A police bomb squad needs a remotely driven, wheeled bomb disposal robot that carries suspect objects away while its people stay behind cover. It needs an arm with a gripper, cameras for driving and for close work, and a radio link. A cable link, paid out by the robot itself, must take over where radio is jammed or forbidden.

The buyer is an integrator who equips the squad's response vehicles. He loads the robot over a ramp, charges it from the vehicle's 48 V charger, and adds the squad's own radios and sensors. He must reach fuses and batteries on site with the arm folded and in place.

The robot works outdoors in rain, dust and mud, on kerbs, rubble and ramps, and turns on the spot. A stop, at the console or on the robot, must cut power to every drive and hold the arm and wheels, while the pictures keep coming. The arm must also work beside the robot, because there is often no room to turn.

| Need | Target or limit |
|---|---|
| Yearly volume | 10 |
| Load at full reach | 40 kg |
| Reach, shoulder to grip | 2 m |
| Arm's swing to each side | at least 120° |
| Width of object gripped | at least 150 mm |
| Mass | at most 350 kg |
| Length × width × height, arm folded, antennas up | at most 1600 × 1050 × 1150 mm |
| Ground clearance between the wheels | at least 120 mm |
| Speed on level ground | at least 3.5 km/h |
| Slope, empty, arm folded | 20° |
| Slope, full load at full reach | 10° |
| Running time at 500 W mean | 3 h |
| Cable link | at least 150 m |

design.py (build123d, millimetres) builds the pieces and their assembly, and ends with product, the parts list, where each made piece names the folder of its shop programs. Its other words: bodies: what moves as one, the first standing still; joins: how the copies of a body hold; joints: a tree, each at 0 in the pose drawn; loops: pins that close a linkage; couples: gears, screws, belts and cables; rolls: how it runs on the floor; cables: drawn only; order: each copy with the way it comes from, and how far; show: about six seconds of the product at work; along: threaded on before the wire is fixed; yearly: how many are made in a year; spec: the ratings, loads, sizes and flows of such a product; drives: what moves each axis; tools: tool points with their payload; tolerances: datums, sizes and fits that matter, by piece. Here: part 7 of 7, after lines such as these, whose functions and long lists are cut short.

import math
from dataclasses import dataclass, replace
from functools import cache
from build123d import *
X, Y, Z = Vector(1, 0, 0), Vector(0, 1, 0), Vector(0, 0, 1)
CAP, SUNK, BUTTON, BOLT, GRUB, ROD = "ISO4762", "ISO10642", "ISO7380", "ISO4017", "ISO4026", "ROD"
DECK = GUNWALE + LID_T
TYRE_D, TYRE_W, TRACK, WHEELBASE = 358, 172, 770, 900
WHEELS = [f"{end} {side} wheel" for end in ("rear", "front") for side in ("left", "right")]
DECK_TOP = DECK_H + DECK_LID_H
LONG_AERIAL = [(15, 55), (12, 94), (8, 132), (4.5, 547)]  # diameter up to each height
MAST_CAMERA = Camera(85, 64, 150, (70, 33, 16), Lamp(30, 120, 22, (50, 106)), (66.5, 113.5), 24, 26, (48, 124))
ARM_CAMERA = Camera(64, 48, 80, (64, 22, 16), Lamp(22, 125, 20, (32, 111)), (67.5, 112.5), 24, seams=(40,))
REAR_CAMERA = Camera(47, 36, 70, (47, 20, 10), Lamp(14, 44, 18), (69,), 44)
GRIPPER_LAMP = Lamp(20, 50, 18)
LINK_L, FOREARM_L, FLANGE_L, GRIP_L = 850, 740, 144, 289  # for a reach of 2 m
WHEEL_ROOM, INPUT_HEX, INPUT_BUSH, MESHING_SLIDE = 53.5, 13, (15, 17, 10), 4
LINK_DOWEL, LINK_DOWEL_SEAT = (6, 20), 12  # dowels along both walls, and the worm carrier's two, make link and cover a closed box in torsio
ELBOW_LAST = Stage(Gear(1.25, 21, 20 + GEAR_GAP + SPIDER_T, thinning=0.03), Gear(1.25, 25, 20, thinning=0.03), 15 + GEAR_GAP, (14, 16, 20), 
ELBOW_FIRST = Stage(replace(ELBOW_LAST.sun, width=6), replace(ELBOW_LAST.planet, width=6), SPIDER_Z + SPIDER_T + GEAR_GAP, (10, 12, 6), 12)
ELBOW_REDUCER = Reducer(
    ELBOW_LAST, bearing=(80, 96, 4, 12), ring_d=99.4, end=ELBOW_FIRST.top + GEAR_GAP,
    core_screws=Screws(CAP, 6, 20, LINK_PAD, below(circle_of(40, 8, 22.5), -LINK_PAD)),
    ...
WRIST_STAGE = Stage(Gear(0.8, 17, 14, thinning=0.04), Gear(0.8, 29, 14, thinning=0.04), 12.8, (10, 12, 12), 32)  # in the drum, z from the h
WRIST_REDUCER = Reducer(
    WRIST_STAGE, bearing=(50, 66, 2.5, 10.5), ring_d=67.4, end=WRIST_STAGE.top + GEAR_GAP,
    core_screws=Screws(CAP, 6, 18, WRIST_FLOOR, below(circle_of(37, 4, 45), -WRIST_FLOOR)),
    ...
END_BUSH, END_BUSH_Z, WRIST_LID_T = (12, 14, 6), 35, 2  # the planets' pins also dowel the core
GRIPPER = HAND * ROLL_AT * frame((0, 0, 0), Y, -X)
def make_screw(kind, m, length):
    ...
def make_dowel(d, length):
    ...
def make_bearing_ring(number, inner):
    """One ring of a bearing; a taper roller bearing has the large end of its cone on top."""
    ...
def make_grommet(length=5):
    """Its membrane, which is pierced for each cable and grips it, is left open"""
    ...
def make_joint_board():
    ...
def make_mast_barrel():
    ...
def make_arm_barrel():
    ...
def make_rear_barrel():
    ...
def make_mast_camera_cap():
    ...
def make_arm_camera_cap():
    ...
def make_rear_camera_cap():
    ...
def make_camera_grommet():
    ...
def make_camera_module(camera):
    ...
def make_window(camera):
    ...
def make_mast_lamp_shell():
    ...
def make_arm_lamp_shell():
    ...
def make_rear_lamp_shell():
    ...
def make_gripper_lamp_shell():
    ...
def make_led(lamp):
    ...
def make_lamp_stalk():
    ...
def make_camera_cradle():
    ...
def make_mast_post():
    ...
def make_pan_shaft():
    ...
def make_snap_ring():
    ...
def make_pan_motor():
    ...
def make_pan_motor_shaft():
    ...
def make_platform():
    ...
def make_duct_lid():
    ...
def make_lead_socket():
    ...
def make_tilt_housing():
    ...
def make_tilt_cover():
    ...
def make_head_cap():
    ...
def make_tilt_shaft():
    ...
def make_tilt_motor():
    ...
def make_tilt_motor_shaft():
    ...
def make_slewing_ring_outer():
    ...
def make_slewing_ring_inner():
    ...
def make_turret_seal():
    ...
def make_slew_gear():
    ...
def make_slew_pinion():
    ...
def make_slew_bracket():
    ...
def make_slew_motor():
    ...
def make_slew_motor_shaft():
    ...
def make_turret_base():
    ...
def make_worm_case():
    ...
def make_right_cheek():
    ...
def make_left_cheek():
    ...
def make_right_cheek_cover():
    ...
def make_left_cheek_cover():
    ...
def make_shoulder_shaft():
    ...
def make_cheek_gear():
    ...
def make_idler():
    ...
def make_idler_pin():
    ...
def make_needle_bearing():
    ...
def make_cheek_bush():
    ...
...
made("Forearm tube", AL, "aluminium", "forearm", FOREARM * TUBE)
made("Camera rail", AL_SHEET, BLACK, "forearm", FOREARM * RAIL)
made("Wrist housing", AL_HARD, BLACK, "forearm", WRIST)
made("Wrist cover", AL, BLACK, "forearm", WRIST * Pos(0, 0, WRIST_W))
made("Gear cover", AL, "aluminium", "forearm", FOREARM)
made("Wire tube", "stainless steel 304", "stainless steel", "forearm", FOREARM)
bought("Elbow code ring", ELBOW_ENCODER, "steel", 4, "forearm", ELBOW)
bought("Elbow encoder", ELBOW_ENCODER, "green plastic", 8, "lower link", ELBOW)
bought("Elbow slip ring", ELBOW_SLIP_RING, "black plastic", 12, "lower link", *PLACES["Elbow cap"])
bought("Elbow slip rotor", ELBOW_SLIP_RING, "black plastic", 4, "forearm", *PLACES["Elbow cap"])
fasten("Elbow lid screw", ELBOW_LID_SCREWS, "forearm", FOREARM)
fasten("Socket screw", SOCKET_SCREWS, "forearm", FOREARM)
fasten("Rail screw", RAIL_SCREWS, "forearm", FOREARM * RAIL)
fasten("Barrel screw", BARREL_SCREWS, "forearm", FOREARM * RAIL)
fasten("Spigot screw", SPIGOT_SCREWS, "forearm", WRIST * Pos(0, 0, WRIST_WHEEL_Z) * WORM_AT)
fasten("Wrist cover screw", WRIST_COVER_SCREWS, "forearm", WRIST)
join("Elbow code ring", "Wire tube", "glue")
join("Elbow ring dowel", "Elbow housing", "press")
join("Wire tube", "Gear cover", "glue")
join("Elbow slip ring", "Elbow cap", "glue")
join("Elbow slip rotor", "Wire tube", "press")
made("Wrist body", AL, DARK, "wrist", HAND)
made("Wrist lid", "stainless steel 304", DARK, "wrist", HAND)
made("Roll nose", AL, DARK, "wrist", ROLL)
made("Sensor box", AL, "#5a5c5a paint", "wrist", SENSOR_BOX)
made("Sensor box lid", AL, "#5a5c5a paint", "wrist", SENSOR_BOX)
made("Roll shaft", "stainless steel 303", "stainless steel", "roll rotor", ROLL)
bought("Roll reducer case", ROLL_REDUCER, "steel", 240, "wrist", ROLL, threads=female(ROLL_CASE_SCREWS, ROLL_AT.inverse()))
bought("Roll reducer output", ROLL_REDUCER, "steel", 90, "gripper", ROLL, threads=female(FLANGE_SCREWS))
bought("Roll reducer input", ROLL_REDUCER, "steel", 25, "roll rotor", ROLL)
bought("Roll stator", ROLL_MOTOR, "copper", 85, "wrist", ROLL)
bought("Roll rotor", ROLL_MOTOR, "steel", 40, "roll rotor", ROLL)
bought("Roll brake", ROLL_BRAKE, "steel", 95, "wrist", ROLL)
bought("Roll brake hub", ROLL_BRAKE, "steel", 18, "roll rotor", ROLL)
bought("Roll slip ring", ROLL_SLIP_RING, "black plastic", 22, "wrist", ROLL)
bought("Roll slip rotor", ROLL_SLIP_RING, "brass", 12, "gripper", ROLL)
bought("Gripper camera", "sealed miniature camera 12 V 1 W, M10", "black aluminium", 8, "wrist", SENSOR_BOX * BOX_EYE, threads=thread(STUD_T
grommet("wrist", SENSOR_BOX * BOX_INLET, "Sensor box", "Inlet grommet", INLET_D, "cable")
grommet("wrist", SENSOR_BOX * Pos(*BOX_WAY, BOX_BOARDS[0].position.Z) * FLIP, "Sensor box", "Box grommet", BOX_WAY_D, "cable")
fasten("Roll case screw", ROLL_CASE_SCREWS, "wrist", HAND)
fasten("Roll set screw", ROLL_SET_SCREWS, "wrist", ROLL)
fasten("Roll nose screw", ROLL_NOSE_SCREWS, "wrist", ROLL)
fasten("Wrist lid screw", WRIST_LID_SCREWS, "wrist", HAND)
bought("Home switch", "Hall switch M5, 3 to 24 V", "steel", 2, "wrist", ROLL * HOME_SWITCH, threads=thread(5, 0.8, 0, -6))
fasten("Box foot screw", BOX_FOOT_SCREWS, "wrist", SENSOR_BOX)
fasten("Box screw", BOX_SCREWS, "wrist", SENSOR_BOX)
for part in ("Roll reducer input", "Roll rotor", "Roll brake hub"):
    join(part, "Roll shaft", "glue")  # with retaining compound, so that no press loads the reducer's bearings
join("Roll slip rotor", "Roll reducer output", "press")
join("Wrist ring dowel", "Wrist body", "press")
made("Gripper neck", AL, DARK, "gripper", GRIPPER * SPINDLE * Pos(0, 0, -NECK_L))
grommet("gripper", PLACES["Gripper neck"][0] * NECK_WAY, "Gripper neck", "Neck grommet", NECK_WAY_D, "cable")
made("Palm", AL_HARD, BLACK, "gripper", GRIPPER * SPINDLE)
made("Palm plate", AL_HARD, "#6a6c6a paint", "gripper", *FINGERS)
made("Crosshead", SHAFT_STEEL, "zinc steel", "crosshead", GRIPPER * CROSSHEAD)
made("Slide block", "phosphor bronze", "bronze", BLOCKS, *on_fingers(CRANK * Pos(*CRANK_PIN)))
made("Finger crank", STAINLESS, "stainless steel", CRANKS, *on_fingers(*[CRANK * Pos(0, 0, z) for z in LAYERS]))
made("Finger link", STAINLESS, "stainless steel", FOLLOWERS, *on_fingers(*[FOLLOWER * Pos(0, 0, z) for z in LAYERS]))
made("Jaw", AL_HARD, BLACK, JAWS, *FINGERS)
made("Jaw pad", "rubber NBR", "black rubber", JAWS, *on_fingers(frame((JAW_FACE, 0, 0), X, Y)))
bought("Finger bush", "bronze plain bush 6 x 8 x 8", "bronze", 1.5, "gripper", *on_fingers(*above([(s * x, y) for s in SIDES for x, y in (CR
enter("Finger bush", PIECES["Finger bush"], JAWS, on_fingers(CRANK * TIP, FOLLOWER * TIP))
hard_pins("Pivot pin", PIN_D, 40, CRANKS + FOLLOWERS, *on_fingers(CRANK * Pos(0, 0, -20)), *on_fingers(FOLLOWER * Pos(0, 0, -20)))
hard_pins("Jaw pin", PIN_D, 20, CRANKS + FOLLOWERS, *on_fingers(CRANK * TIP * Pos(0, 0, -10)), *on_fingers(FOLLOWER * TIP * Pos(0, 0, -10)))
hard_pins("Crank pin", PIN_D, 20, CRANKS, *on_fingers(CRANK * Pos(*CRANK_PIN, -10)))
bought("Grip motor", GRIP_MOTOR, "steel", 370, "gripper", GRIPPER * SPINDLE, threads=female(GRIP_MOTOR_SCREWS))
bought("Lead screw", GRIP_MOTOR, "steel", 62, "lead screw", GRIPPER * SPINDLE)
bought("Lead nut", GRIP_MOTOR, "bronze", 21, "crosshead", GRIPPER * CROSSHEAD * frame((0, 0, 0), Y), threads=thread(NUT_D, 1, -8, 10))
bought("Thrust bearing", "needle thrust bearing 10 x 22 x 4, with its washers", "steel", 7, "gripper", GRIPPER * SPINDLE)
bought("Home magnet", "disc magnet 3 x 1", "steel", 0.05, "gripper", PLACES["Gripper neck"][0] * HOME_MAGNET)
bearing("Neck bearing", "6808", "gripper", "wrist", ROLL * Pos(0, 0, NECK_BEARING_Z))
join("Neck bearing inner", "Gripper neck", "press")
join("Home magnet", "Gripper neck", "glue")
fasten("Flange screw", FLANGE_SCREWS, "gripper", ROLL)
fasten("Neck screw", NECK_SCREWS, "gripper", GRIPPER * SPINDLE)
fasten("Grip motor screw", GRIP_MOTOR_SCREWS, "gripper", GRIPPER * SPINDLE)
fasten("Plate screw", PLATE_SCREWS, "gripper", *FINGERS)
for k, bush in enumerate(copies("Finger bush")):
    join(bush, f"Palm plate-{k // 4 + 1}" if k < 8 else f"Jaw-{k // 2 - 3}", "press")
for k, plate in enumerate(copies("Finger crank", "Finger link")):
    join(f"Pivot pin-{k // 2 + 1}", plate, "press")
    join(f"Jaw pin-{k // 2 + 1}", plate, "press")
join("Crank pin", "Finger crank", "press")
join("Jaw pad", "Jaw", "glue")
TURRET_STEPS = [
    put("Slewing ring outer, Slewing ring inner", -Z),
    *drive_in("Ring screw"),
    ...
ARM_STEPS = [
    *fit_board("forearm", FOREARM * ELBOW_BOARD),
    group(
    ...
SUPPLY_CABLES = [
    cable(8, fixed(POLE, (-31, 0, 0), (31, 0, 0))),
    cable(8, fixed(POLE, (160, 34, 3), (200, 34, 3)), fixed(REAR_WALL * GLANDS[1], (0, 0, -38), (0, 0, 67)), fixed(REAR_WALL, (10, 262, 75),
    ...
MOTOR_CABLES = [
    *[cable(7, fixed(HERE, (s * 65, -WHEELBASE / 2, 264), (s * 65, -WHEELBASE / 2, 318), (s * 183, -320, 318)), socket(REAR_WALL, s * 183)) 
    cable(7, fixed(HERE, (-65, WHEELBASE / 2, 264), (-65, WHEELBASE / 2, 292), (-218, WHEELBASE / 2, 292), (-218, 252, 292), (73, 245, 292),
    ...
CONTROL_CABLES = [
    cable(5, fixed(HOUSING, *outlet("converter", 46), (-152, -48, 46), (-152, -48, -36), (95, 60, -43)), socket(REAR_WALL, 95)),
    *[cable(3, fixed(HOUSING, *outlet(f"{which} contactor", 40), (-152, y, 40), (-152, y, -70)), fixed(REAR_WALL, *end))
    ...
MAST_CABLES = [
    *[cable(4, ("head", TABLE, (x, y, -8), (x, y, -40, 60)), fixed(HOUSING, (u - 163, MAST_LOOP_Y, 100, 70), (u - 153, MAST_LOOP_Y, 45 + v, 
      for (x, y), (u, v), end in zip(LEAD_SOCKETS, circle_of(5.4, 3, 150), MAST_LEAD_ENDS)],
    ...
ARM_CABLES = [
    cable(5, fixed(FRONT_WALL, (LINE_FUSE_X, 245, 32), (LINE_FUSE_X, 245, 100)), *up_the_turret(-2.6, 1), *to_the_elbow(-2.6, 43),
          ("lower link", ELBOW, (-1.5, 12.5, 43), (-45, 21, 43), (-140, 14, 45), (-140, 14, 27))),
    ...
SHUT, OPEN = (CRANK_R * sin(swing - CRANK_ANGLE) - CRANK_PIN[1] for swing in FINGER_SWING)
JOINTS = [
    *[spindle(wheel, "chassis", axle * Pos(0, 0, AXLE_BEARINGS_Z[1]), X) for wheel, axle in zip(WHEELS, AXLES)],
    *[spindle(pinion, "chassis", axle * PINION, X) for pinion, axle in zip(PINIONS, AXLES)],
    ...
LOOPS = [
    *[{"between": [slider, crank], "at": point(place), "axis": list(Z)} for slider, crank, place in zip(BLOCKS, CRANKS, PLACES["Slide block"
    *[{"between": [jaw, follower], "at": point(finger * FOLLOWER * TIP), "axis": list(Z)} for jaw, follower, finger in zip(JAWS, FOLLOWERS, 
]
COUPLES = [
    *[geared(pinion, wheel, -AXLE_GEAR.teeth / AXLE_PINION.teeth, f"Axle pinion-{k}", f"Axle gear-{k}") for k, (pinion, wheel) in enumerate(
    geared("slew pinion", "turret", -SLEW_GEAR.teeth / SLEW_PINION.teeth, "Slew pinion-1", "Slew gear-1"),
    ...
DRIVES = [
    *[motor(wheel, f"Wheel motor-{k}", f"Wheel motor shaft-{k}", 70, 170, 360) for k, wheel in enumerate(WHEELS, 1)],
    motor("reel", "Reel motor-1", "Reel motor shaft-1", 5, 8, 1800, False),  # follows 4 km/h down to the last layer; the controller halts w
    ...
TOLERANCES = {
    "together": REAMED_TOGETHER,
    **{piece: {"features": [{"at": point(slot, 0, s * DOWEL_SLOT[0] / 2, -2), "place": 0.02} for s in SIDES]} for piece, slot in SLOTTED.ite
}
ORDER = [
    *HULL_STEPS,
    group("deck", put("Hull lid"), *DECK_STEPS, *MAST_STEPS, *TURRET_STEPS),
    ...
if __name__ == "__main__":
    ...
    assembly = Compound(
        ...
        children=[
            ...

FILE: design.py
            PLACES["Camera cradle"][0] * make_camera_cradle(),  # Camera cradle-1
            *[place * make_screw(CAP, 4, 22) for place in PLACES["Cradle screw"]],  # Cradle screw
            PLACES["Mast post"][0] * make_mast_post(),  # Mast post-1
            PLACES["Pan shaft"][0] * make_pan_shaft(),  # Pan shaft-1
            PLACES["Platform"][0] * make_platform(),  # Platform-1
            PLACES["Duct lid"][0] * make_duct_lid(),  # Duct lid-1
            PLACES["Tilt housing"][0] * make_tilt_housing(),  # Tilt housing-1
            PLACES["Tilt cover"][0] * make_tilt_cover(),  # Tilt cover-1
            PLACES["Head cap"][0] * make_head_cap(),  # Head cap-1
            PLACES["Tilt shaft"][0] * make_tilt_shaft(),  # Tilt shaft-1
            *[place * make_bearing_ring("6901", inner=True) for place in PLACES["Pan bearing inner"]],  # Pan bearing inner
            *[place * make_bearing_ring("6901", inner=False) for place in PLACES["Pan bearing outer"]],  # Pan bearing outer
            *[place * make_bearing_ring("6805", inner=True) for place in PLACES["Tilt bearing inner"]],  # Tilt bearing inner
            *[place * make_bearing_ring("6805", inner=False) for place in PLACES["Tilt bearing outer"]],  # Tilt bearing outer
            PLACES["Snap ring"][0] * make_snap_ring(),  # Snap ring-1
            PLACES["Pan motor"][0] * make_pan_motor(),  # Pan motor-1
            PLACES["Pan motor shaft"][0] * make_pan_motor_shaft(),  # Pan motor shaft-1
            PLACES["Tilt motor"][0] * make_tilt_motor(),  # Tilt motor-1
            PLACES["Tilt motor shaft"][0] * make_tilt_motor_shaft(),  # Tilt motor shaft-1
            *[place * make_lead_socket() for place in PLACES["Lead socket"]],  # Lead socket
            *[place * make_screw(SUNK, 3, 10) for place in PLACES["Pan motor screw"]],  # Pan motor screw
            *[place * make_screw(CAP, 4, 12) for place in PLACES["Post screw"]],  # Post screw
            *[place * make_screw(SUNK, 4, 12) for place in PLACES["Platform screw"]],  # Platform screw
            *[place * make_screw(BUTTON, 3, 8) for place in PLACES["Duct screw"]],  # Duct screw
            *[place * make_screw(SUNK, 4, 20) for place in PLACES["Head foot screw"]],  # Head foot screw
            *[place * make_screw(SUNK, 3, 12) for place in PLACES["Head cover screw"]],  # Head cover screw
            *[place * make_screw(CAP, 5, 14) for place in PLACES["Head cap screw"]],  # Head cap screw
            *[place * make_screw(CAP, 3, 30) for place in PLACES["Tilt motor screw"]],  # Tilt motor screw
            *[place * make_screw(CAP, 4, 35) for place in PLACES["Trunnion screw"]],  # Trunnion screw
            *[place * make_grommet() for place in PLACES["Grommet"]],  # Grommet
            PLACES["Rear barrel"][0] * make_rear_barrel(),  # Rear barrel-1
            PLACES["Rear camera cap"][0] * make_rear_camera_cap(),  # Rear camera cap-1
            PLACES["Rear window"][0] * make_window(REAR_CAMERA),  # Rear window-1
            PLACES["Rear camera module"][0] * make_camera_module(REAR_CAMERA),  # Rear camera module-1
            *[place * make_screw(SUNK, 3, 10) for place in PLACES["Rear cap screw"]],  # Rear cap screw
            PLACES["Rear module screw"][0] * make_screw(GRUB, 3, 5),  # Rear module screw-1
            *[place * make_camera_grommet() for place in PLACES["Camera grommet"]],  # Camera grommet
            *[place * make_lamp_stalk() for place in PLACES["Lamp stalk"]],  # Lamp stalk
            PLACES["Rear lamp shell"][0] * make_rear_lamp_shell(),  # Rear lamp shell-1
            PLACES["Rear LED"][0] * make_led(REAR_CAMERA.lamp),  # Rear LED-1
            *[place * make_screw(SUNK, 3, 30) for place in PLACES["Rear lamp screw"]],  # Rear lamp screw
            PLACES["Mast barrel"][0] * make_mast_barrel(),  # Mast barrel-1
            PLACES["Mast camera cap"][0] * make_mast_camera_cap(),  # Mast camera cap-1
            PLACES["Mast window"][0] * make_window(MAST_CAMERA),  # Mast window-1
            PLACES["Mast camera module"][0] * make_camera_module(MAST_CAMERA),  # Mast camera module-1
            *[place * make_screw(SUNK, 3, 16) for place in PLACES["Mast cap screw"]],  # Mast cap screw
            PLACES["Mast module screw"][0] * make_screw(GRUB, 3, 10),  # Mast module screw-1
            *[place * make_mast_lamp_shell() for place in PLACES["Mast lamp shell"]],  # Mast lamp shell
            *[place * make_led(MAST_CAMERA.lamp) for place in PLACES["Mast LED"]],  # Mast LED
            *[place * make_screw(SUNK, 3, 45) for place in PLACES["Mast lamp screw"]],  # Mast lamp screw
            *[place * make_joint_board() for place in PLACES["Joint board"]],  # Joint board
            *[place * make_screw(CAP, 3, 6) for place in PLACES["Board screw"]],  # Board screw
            PLACES["Turret base"][0] * make_turret_base(),  # Turret base-1
            PLACES["Slew gear"][0] * make_slew_gear(),  # Slew gear-1
            PLACES["Slew pinion"][0] * make_slew_pinion(),  # Slew pinion-1
            PLACES["Slew bracket"][0] * make_slew_bracket(),  # Slew bracket-1
            PLACES["Slewing ring outer"][0] * make_slewing_ring_outer(),  # Slewing ring outer-1
            PLACES["Slewing ring inner"][0] * make_slewing_ring_inner(),  # Slewing ring inner-1
            PLACES["Turret seal"][0] * make_turret_seal(),  # Turret seal-1
            PLACES["Slew motor"][0] * make_slew_motor(),  # Slew motor-1
            PLACES["Slew motor shaft"][0] * make_slew_motor_shaft(),  # Slew motor shaft-1
            *[place * make_screw(SUNK, 8, 30) for place in PLACES["Ring screw"]],  # Ring screw
            *[place * make_screw(CAP, 10, 60) for place in PLACES["Hub bolt"]],  # Hub bolt
            *[place * make_screw(SUNK, 8, 30) for place in PLACES["Slew bracket screw"]],  # Slew bracket screw
            *[place * make_screw(SUNK, 5, 20) for place in PLACES["Slew motor screw"]],  # Slew motor screw
            *[place * make_dowel(8, 24) for place in PLACES["Slew dowel"]],  # Slew dowel
            PLACES["Worm case"][0] * make_worm_case(),  # Worm case-1
            PLACES["Left cheek"][0] * make_left_cheek(),  # Left cheek-1
            PLACES["Left cheek cover"][0] * make_left_cheek_cover(),  # Left cheek cover-1
            PLACES["Right cheek"][0] * make_right_cheek(),  # Right cheek-1
            PLACES["Right cheek cover"][0] * make_right_cheek_cover(),  # Right cheek cover-1
            *[place * make_shoulder_shaft() for place in PLACES["Shoulder shaft"]],  # Shoulder shaft
            *[place * make_cheek_gear() for place in PLACES["Cheek gear"]],  # Cheek gear
            *[place * make_idler_pin() for place in PLACES["Idler pin"]],  # Idler pin
            *[place * make_idler() for place in PLACES["Idler"]],  # Idler
            PLACES["Shoulder wheel"][0] * make_shoulder_wheel(),  # Shoulder wheel-1
            PLACES["Shoulder worm"][0] * make_shoulder_worm(),  # Shoulder worm-1
            *[place * make_cheek_bush() for place in PLACES["Cheek bush"]],  # Cheek bush
            *[place * make_cover_bush() for place in PLACES["Cover bush"]],  # Cover bush
            PLACES["Lower worm bearing inner"][0] * make_bearing_ring("30305", inner=True),  # Lower worm bearing inner-1
            PLACES["Lower worm bearing outer"][0] * make_bearing_ring("30305", inner=False),  # Lower worm bearing outer-1
            PLACES["Upper worm bearing inner"][0] * make_bearing_ring("32005", inner=True),  # Upper worm bearing inner-1
            PLACES["Upper worm bearing outer"][0] * make_bearing_ring("32005", inner=False),  # Upper worm bearing outer-1
            PLACES["Worm shim"][0] * make_worm_shim(),  # Worm shim-1
            *[place * make_needle_bearing() for place in PLACES["Needle bearing"]],  # Needle bearing
            *[place * make_face_seal() for place in PLACES["Face seal"]],  # Face seal
            PLACES["Shoulder motor"][0] * make_shoulder_motor(),  # Shoulder motor-1
            PLACES["Shoulder motor hub"][0] * make_shoulder_motor_hub(),  # Shoulder motor hub-1
            PLACES["Shoulder encoder"][0] * make_shoulder_encoder(),  # Shoulder encoder-1
            PLACES["Shoulder magnet"][0] * make_shoulder_magnet(),  # Shoulder magnet-1
            PLACES["Magnet holder"][0] * make_magnet_holder(),  # Magnet holder-1
            *[place * make_dowel(10, 100) for place in PLACES["Cheek dowel"]],  # Cheek dowel
            *[place * make_screw(CAP, 8, 40) for place in PLACES["Cheek bolt"]],  # Cheek bolt
            *[place * make_screw(SUNK, 5, 14) for place in PLACES["Cheek cover screw"]],  # Cheek cover screw
            *[place * make_screw(SUNK, 5, 25) for place in PLACES["Cheek boss screw"]],  # Cheek boss screw
            *[place * make_dowel(8, 16) for place in PLACES["Cover dowel"]],  # Cover dowel
            *[place * make_dowel(8, 16) for place in PLACES["Base dowel"]],  # Base dowel
            *[place * make_screw(CAP, 8, 25) for place in PLACES["Pedestal bolt"]],  # Pedestal bolt
            *[place * make_screw(SUNK, 6, 25) for place in PLACES["Shoulder motor screw"]],  # Shoulder motor screw
            PLACES["Elbow reducer core"][0] * make_elbow_reducer_core(),  # Elbow reducer core-1
            PLACES["Elbow reducer case"][0] * make_elbow_reducer_case(),  # Elbow reducer case-1
            PLACES["Elbow bearing inner"][0] * make_roller_ring(ELBOW_REDUCER, inner=True),  # Elbow bearing inner-1
            PLACES["Elbow bearing outer"][0] * make_roller_ring(ELBOW_REDUCER, inner=False),  # Elbow bearing outer-1
            PLACES["Elbow presser plate"][0] * make_elbow_presser_plate(),  # Elbow presser plate-1
            *[place * make_screw(SUNK, 3, 10) for place in PLACES["Elbow presser screw"]],  # Elbow presser screw
            *[place * make_screw(CAP, 5, 50) for place in PLACES["Elbow ring screw"]],  # Elbow ring screw
            *[place * make_dowel(6, 24) for place in PLACES["Elbow ring dowel"]],  # Elbow ring dowel
            *[place * make_screw(CAP, 6, 20) for place in PLACES["Elbow core screw"]],  # Elbow core screw
            *[place * make_elbow_planet() for place in PLACES["Elbow planet"]],  # Elbow planet
            *[place * make_bush(ELBOW_LAST.bush) for place in PLACES["Elbow planet bush"]],  # Elbow planet bush
            *[place * make_first_planet() for place in PLACES["First planet"]],  # First planet
            *[place * make_bush(ELBOW_FIRST.bush) for place in PLACES["First planet bush"]],  # First planet bush
            PLACES["Elbow sun"][0] * make_elbow_sun(),  # Elbow sun-1
            PLACES["Elbow spider"][0] * make_elbow_spider(),  # Elbow spider-1

            PLACES["Elbow reducer input"][0] * make_elbow_reducer_input(),  # Elbow reducer input-1
            *[place * make_elbow_planet_pin() for place in PLACES["Elbow planet pin"]],  # Elbow planet pin
            *[place * make_first_planet_pin() for place in PLACES["First planet pin"]],  # First planet pin
            *[place * make_bush(INPUT_BUSH) for place in PLACES["Input bush"]],  # Input bush
            *[place * make_dowel(6, 16) for place in PLACES["Elbow dowel"]],  # Elbow dowel
            *[place * make_worm_wheel() for place in PLACES["Worm wheel"]],  # Worm wheel
            *[place * make_worm() for place in PLACES["Worm"]],  # Worm
            *[place * make_bearing_ring("7001", inner=True) for place in PLACES["Near worm bearing inner"]],  # Near worm bearing inner
            *[place * make_bearing_ring("7001", inner=False) for place in PLACES["Near worm bearing outer"]],  # Near worm bearing outer
            *[place * make_bearing_ring("7001", inner=True) for place in PLACES["Far worm bearing inner"]],  # Far worm bearing inner
            *[place * make_bearing_ring("7001", inner=False) for place in PLACES["Far worm bearing outer"]],  # Far worm bearing outer
            *[place * make_worm_plug() for place in PLACES["Worm plug"]],  # Worm plug
            PLACES["Elbow motor"][0] * make_elbow_motor(),  # Elbow motor-1
            PLACES["Elbow motor shaft"][0] * make_elbow_motor_shaft(),  # Elbow motor shaft-1
            *[place * make_screw(SUNK, 4, 16) for place in PLACES["Elbow nose screw"]],  # Elbow nose screw
            PLACES["Wrist reducer core"][0] * make_wrist_reducer_core(),  # Wrist reducer core-1
            PLACES["Wrist reducer case"][0] * make_wrist_reducer_case(),  # Wrist reducer case-1
            PLACES["Wrist bearing inner"][0] * make_roller_ring(WRIST_REDUCER, inner=True),  # Wrist bearing inner-1
            PLACES["Wrist bearing outer"][0] * make_roller_ring(WRIST_REDUCER, inner=False),  # Wrist bearing outer-1
            PLACES["Wrist presser plate"][0] * make_wrist_presser_plate(),  # Wrist presser plate-1
            *[place * make_screw(SUNK, 3, 8) for place in PLACES["Wrist presser screw"]],  # Wrist presser screw
            *[place * make_screw(CAP, 4, 20) for place in PLACES["Wrist ring screw"]],  # Wrist ring screw
            *[place * make_dowel(5, 20) for place in PLACES["Wrist ring dowel"]],  # Wrist ring dowel
            *[place * make_screw(CAP, 6, 18) for place in PLACES["Wrist core screw"]],  # Wrist core screw
            *[place * make_wrist_planet() for place in PLACES["Wrist planet"]],  # Wrist planet
            *[place * make_bush(WRIST_STAGE.bush) for place in PLACES["Wrist planet bush"]],  # Wrist planet bush
            PLACES["Wrist reducer input"][0] * make_wrist_reducer_input(),  # Wrist reducer input-1
            *[place * make_wrist_planet_pin() for place in PLACES["Wrist planet pin"]],  # Wrist planet pin
            PLACES["End bush"][0] * make_bush(END_BUSH),  # End bush-1
            PLACES["Wrist motor"][0] * make_wrist_motor(),  # Wrist motor-1
            PLACES["Wrist motor shaft"][0] * make_wrist_motor_shaft(),  # Wrist motor shaft-1
            *[place * make_screw(SUNK, 4, 10) for place in PLACES["Wrist nose screw"]],  # Wrist nose screw
            PLACES["Lower link"][0] * make_lower_link(),  # Lower link-1
            PLACES["Link cover"][0] * make_link_cover(),  # Link cover-1
            PLACES["Elbow cap"][0] * make_elbow_cap(),  # Elbow cap-1
            PLACES["Cap grommet"][0] * make_cap_grommet(),  # Cap grommet-1
            PLACES["Worm carrier"][0] * make_worm_carrier(),  # Worm carrier-1
            PLACES["Elbow amplifier"][0] * make_elbow_amplifier(),  # Elbow amplifier-1
            *[place * make_screw(SUNK, 4, 16) for place in PLACES["Link cover screw"]],  # Link cover screw
            *[place * make_screw(CAP, 5, 40) for place in PLACES["Carrier screw"]],  # Carrier screw
            *[place * make_screw(CAP, 3, 10) for place in PLACES["Read head screw"]],  # Read head screw
            *[place * make_dowel(6, 55) for place in PLACES["Carrier dowel"]],  # Carrier dowel
            *[place * make_dowel(*LINK_DOWEL) for place in PLACES["Link cover dowel"]],  # Link cover dowel
            *[place * make_screw(CAP, 4, 8) for place in PLACES["Elbow amplifier screw"]],  # Elbow amplifier screw
            *[place * make_screw(CAP, 3, 14) for place in PLACES["Elbow cap screw"]],  # Elbow cap screw
            PLACES["Elbow housing"][0] * make_elbow_housing(),  # Elbow housing-1
            PLACES["Elbow lid"][0] * make_elbow_lid(),  # Elbow lid-1
            PLACES["Forearm tube"][0] * make_forearm_tube(),  # Forearm tube-1
            PLACES["Camera rail"][0] * make_camera_rail(),  # Camera rail-1
            PLACES["Wrist housing"][0] * make_wrist_housing(),  # Wrist housing-1
            PLACES["Wrist cover"][0] * make_wrist_cover(),  # Wrist cover-1
            PLACES["Gear cover"][0] * make_gear_cover(),  # Gear cover-1
            PLACES["Wire tube"][0] * make_wire_tube(),  # Wire tube-1
            PLACES["Elbow code ring"][0] * make_elbow_code_ring(),  # Elbow code ring-1
            PLACES["Elbow encoder"][0] * make_elbow_encoder(),  # Elbow encoder-1
            PLACES["Elbow slip ring"][0] * make_elbow_slip_ring(),  # Elbow slip ring-1
            PLACES["Elbow slip rotor"][0] * make_elbow_slip_rotor(),  # Elbow slip rotor-1
            *[place * make_screw(SUNK, 4, 12) for place in PLACES["Elbow lid screw"]],  # Elbow lid screw
            *[place * make_screw(SUNK, 5, 14) for place in PLACES["Socket screw"]],  # Socket screw
            *[place * make_screw(SUNK, 4, 12) for place in PLACES["Rail screw"]],  # Rail screw
            *[place * make_screw(SUNK, 4, 10) for place in PLACES["Barrel screw"]],  # Barrel screw
            *[place * make_screw(SUNK, 5, 10) for place in PLACES["Spigot screw"]],  # Spigot screw
            *[place * make_screw(SUNK, 3, 10) for place in PLACES["Wrist cover screw"]],  # Wrist cover screw
            PLACES["Wrist body"][0] * make_wrist_body(),  # Wrist body-1
            PLACES["Wrist lid"][0] * make_wrist_lid(),  # Wrist lid-1
            PLACES["Roll nose"][0] * make_roll_nose(),  # Roll nose-1
            PLACES["Sensor box"][0] * make_sensor_box(),  # Sensor box-1
            PLACES["Sensor box lid"][0] * make_sensor_box_lid(),  # Sensor box lid-1
            PLACES["Roll shaft"][0] * make_roll_shaft(),  # Roll shaft-1
            PLACES["Roll reducer case"][0] * make_roll_reducer_case(),  # Roll reducer case-1
            PLACES["Roll reducer output"][0] * make_roll_reducer_output(),  # Roll reducer output-1
            PLACES["Roll reducer input"][0] * make_roll_reducer_input(),  # Roll reducer input-1
            PLACES["Roll stator"][0] * make_roll_stator(),  # Roll stator-1
            PLACES["Roll rotor"][0] * make_roll_rotor(),  # Roll rotor-1
            PLACES["Roll brake"][0] * make_roll_brake(),  # Roll brake-1
            PLACES["Roll brake hub"][0] * make_roll_brake_hub(),  # Roll brake hub-1
            PLACES["Roll slip ring"][0] * make_roll_slip_ring(),  # Roll slip ring-1
            PLACES["Roll slip rotor"][0] * make_roll_slip_rotor(),  # Roll slip rotor-1
            PLACES["Gripper camera"][0] * make_gripper_camera(),  # Gripper camera-1
            PLACES["Inlet grommet"][0] * make_inlet_grommet(),  # Inlet grommet-1
            PLACES["Box grommet"][0] * make_box_grommet(),  # Box grommet-1
            *[place * make_screw(SUNK, 5, 20) for place in PLACES["Roll case screw"]],  # Roll case screw
            *[place * make_screw(GRUB, 4, 5) for place in PLACES["Roll set screw"]],  # Roll set screw
            *[place * make_screw(CAP, 4, 16) for place in PLACES["Roll nose screw"]],  # Roll nose screw
            *[place * make_screw(SUNK, 3, 10) for place in PLACES["Wrist lid screw"]],  # Wrist lid screw
            PLACES["Home switch"][0] * make_home_switch(),  # Home switch-1
            *[place * make_screw(SUNK, 4, 12) for place in PLACES["Box foot screw"]],  # Box foot screw
            *[place * make_screw(SUNK, 3, 25) for place in PLACES["Box screw"]],  # Box screw
            PLACES["Gripper neck"][0] * make_gripper_neck(),  # Gripper neck-1
            PLACES["Neck grommet"][0] * make_neck_grommet(),  # Neck grommet-1
            PLACES["Palm"][0] * make_palm(),  # Palm-1
            *[place * make_palm_plate() for place in PLACES["Palm plate"]],  # Palm plate
            PLACES["Crosshead"][0] * make_crosshead(),  # Crosshead-1
            *[place * make_slide_block() for place in PLACES["Slide block"]],  # Slide block
            *[place * make_finger_crank() for place in PLACES["Finger crank"]],  # Finger crank
            *[place * make_finger_link() for place in PLACES["Finger link"]],  # Finger link
            *[place * make_jaw() for place in PLACES["Jaw"]],  # Jaw
            *[place * make_jaw_pad() for place in PLACES["Jaw pad"]],  # Jaw pad
            *[place * make_finger_bush() for place in PLACES["Finger bush"]],  # Finger bush
            *[place * make_dowel(6, 40) for place in PLACES["Pivot pin"]],  # Pivot pin
            *[place * make_dowel(6, 20) for place in PLACES["Jaw pin"]],  # Jaw pin
            *[place * make_dowel(6, 20) for place in PLACES["Crank pin"]],  # Crank pin
            PLACES["Grip motor"][0] * make_grip_motor(),  # Grip motor-1
            PLACES["Lead screw"][0] * make_lead_screw(),  # Lead screw-1
            PLACES["Lead nut"][0] * make_lead_nut(),  # Lead nut-1
            PLACES["Thrust bearing"][0] * make_thrust_bearing(),  # Thrust bearing-1
            PLACES["Home magnet"][0] * make_home_magnet(),  # Home magnet-1
            PLACES["Neck bearing inner"][0] * make_bearing_ring("6808", inner=True),  # Neck bearing inner-1
            PLACES["Neck bearing outer"][0] * make_bearing_ring("6808", inner=False),  # Neck bearing outer-1
            *[place * make_screw(CAP, 5, 12) for place in PLACES["Flange screw"]],  # Flange screw
            *[place * make_screw(CAP, 5, 20) for place in PLACES["Neck screw"]],  # Neck screw
            *[place * make_screw(SUNK, 3, 35) for place in PLACES["Grip motor screw"]],  # Grip motor screw
            *[place * make_screw(SUNK, 6, 18) for place in PLACES["Plate screw"]],  # Plate screw
            PLACES["Arm barrel"][0] * make_arm_barrel(),  # Arm barrel-1
            PLACES["Arm camera cap"][0] * make_arm_camera_cap(),  # Arm camera cap-1
            PLACES["Arm window"][0] * make_window(ARM_CAMERA),  # Arm window-1
            PLACES["Arm camera module"][0] * make_camera_module(ARM_CAMERA),  # Arm camera module-1
            *[place * make_screw(SUNK, 3, 12) for place in PLACES["Arm cap screw"]],  # Arm cap screw
            PLACES["Arm module screw"][0] * make_screw(GRUB, 3, 8),  # Arm module screw-1
            *[place * make_arm_lamp_shell() for place in PLACES["Arm lamp shell"]],  # Arm lamp shell
            *[place * make_led(ARM_CAMERA.lamp) for place in PLACES["Arm LED"]],  # Arm LED
            *[place * make_screw(SUNK, 3, 35) for place in PLACES["Arm lamp screw"]],  # Arm lamp screw
            *[place * make_gripper_lamp_shell() for place in PLACES["Gripper lamp shell"]],  # Gripper lamp shell
            *[place * make_led(GRIPPER_LAMP) for place in PLACES["Gripper LED"]],  # Gripper LED
            *[place * make_screw(SUNK, 3, 35) for place in PLACES["Gripper lamp screw"]],  # Gripper lamp screw
        ]
    )

product = {
    "name": "Wheeled bomb disposal robot",
    "yearly": 10,
    "pieces": PIECES,
    "bodies": BODIES,
    "joins": JOINS,
    "joints": JOINTS,
    "loops": LOOPS,
    "couples": COUPLES,
    "drives": DRIVES,
    "tools": [{"on": "Palm-1", "at": point(GRIPPER, y=GRIP_L), "payload_kg": 40}],
    "rolls": {"along": list(Y), "wheels": [[wheel, tyre] for wheel, tyre in zip(WHEELS, copies("Tyre"))]},
    # Rails
    #   48 V battery: two 24 V 45 Ah in series, 100 A main fuse on the pole, junction post, isolator; 16 mm2 leads (8 mm) through glands.
    #                 The charging socket has a 20 A fuse and lies dead behind a diode; the converter has 15 A. The bay is gas-tight towards the switchgear,
    #                 with its own vents and drains
    #   48 V drives:  battery rail through both contactors in series to the rear fuse block, and by a 12 mm trunk to the front one; 100 A. The precharge unit
    #                 bridges the second contactor with 4.7 ohm (10 A) and passes on its coil's current when the bus is up; it drops with that channel.
    #                 The brake chopper on the front fuse block holds the bus under 58 V: 1.5 kW for 5 s, against 190 J and 850 W of a stop downhill
    #   36 V drives:  second half of the converter, on the rear fuse block, 8 A; feeds the five joint boards and the wrist motor through fuses on the power board,
    #                 and the controller keeps the arm's three to 5 A together
    #   12 V control: converter on the battery rail, 12 A, to the power board, which fuses each outlet
    # Stop: each contactor's coil has its own fuse and its own contacts of key switch, stop button (3 mm leads) and the computer's watchdog, which also
    #   takes the console's stop. Either contactor cuts all drives; mirror contacts bar a restart if one has stuck. Each coil's 12 V also goes through
    #   its contactor's make contact to one STO input of the servo amplifiers and the elbow's, in the leads of the RS-485 chain. Either input switches
    #   off the power stage and the brake output, so the spring brakes fall in whatever the bus holds
    # Motor                           driver                                          cable and sensors
    #   four wheels, 13 A, 32 A peak    servo amplifiers 1 to 4, 50 A peak              7 mm hybrid, 2.5 mm2, with brake and encoder
    #   turret, 4 A, 8 A peak           servo amplifier 5                               7 mm hybrid, with brake and absolute encoder
    #   shoulder, 8 A, 12 A peak        servo amplifier 6                               7 mm hybrid in a loop; axis encoder 3 mm through the ring
    #   elbow, 6 A, 12 A peak           elbow amplifier                                 5 mm hybrid (48 V 1 mm2, RS-485, STO) from the elbow socket; 7 mm to motor and brake,
    #                                                                                   4 mm to its encoder, 2 mm to the axis encoder
    #   wrist, 3.2 A, 3.5 A peak        its own amplifier, 5 A                          5 mm trunk (36 V, 12 V, RS-485, two video pairs) to the slip ring in the elbow cap (36 V on
    #                                                                                   four ways, return on six) and through the wire tube to the joint board in the elbow, which
    #                                                                                   feeds the aiming camera; 4 mm trunk from there, looped through the motor
    #   wrist roll, 0.9 A, 2 A peak     rear joint board in the sensor box              4 mm trunk in a loop; 2.5 mm to stator and brake, 1.2 mm to Hall sensors and home switch
    #   grip, 1.7 A, 2.1 A peak         front joint board in the sensor box             3 mm trunk; motor, Hall sensors and lamps by the slip ring; it homes on the shut jaws
    #   pan and tilt, 0.4 A each        two joint boards in the tilt housing            three 4 mm leads up the mast: trunk, pan motor, pan sensors; 3 and 2.5 mm to the tilt motor
    #   reel, 5 A, 8 A peak             reel amplifier in the front frame               4.5 mm (0.75 mm2) and 3 mm (encoder) through the left bracket; tether 3 mm through the right one
    # The RS-485 chain runs from the computer over the six servo amplifiers to the elbow socket; a second one runs in the trunks. The sensors on the joint boards take 3.3 V
    # Mast, arm and gripper camera each have a socket on a joint board (12 V, video) and feed their lamps; computer, radios, gas sensor and headlamps hang on the
    #   power board, the hull's cameras and the antennas on the computer. There is no fan
    # A lead with several cores is one cable, and its plugs and ties aren't drawn
    "cables": SUPPLY_CABLES + MOTOR_CABLES + CONTROL_CABLES + MAST_CABLES + ARM_CABLES,
    "order": ORDER,
    "tolerances": TOLERANCES,
    "show": [
        {"move": {"roll": 400, "reel": -290, "pan": 40}, "seconds": 1.2},
        {"move": {"shoulder": -115, "elbow": 85, "wrist": -50, "wrist roll": 90, "grip": OPEN, "pan": -8, "tilt": -12}, "seconds": 1.8},
        {"move": {"shoulder": -140, "elbow": 93, "wrist": -43}, "seconds": 0.9},
        {"move": {"grip": 4}, "seconds": 0.6},
        {"move": {"shoulder": -95, "elbow": 95, "wrist": -30, "wrist roll": 0, "turret": -75, "pan": -55, "tilt": 25}, "seconds": 2},
    ],
    "spec": {"grams": 300000, "size": [TRACK + TYRE_W, None, DECK + DECK_TOP + LONG_AERIAL[-1][1]], "volts": 48, "watts": 500, "run_hours": 3},
}
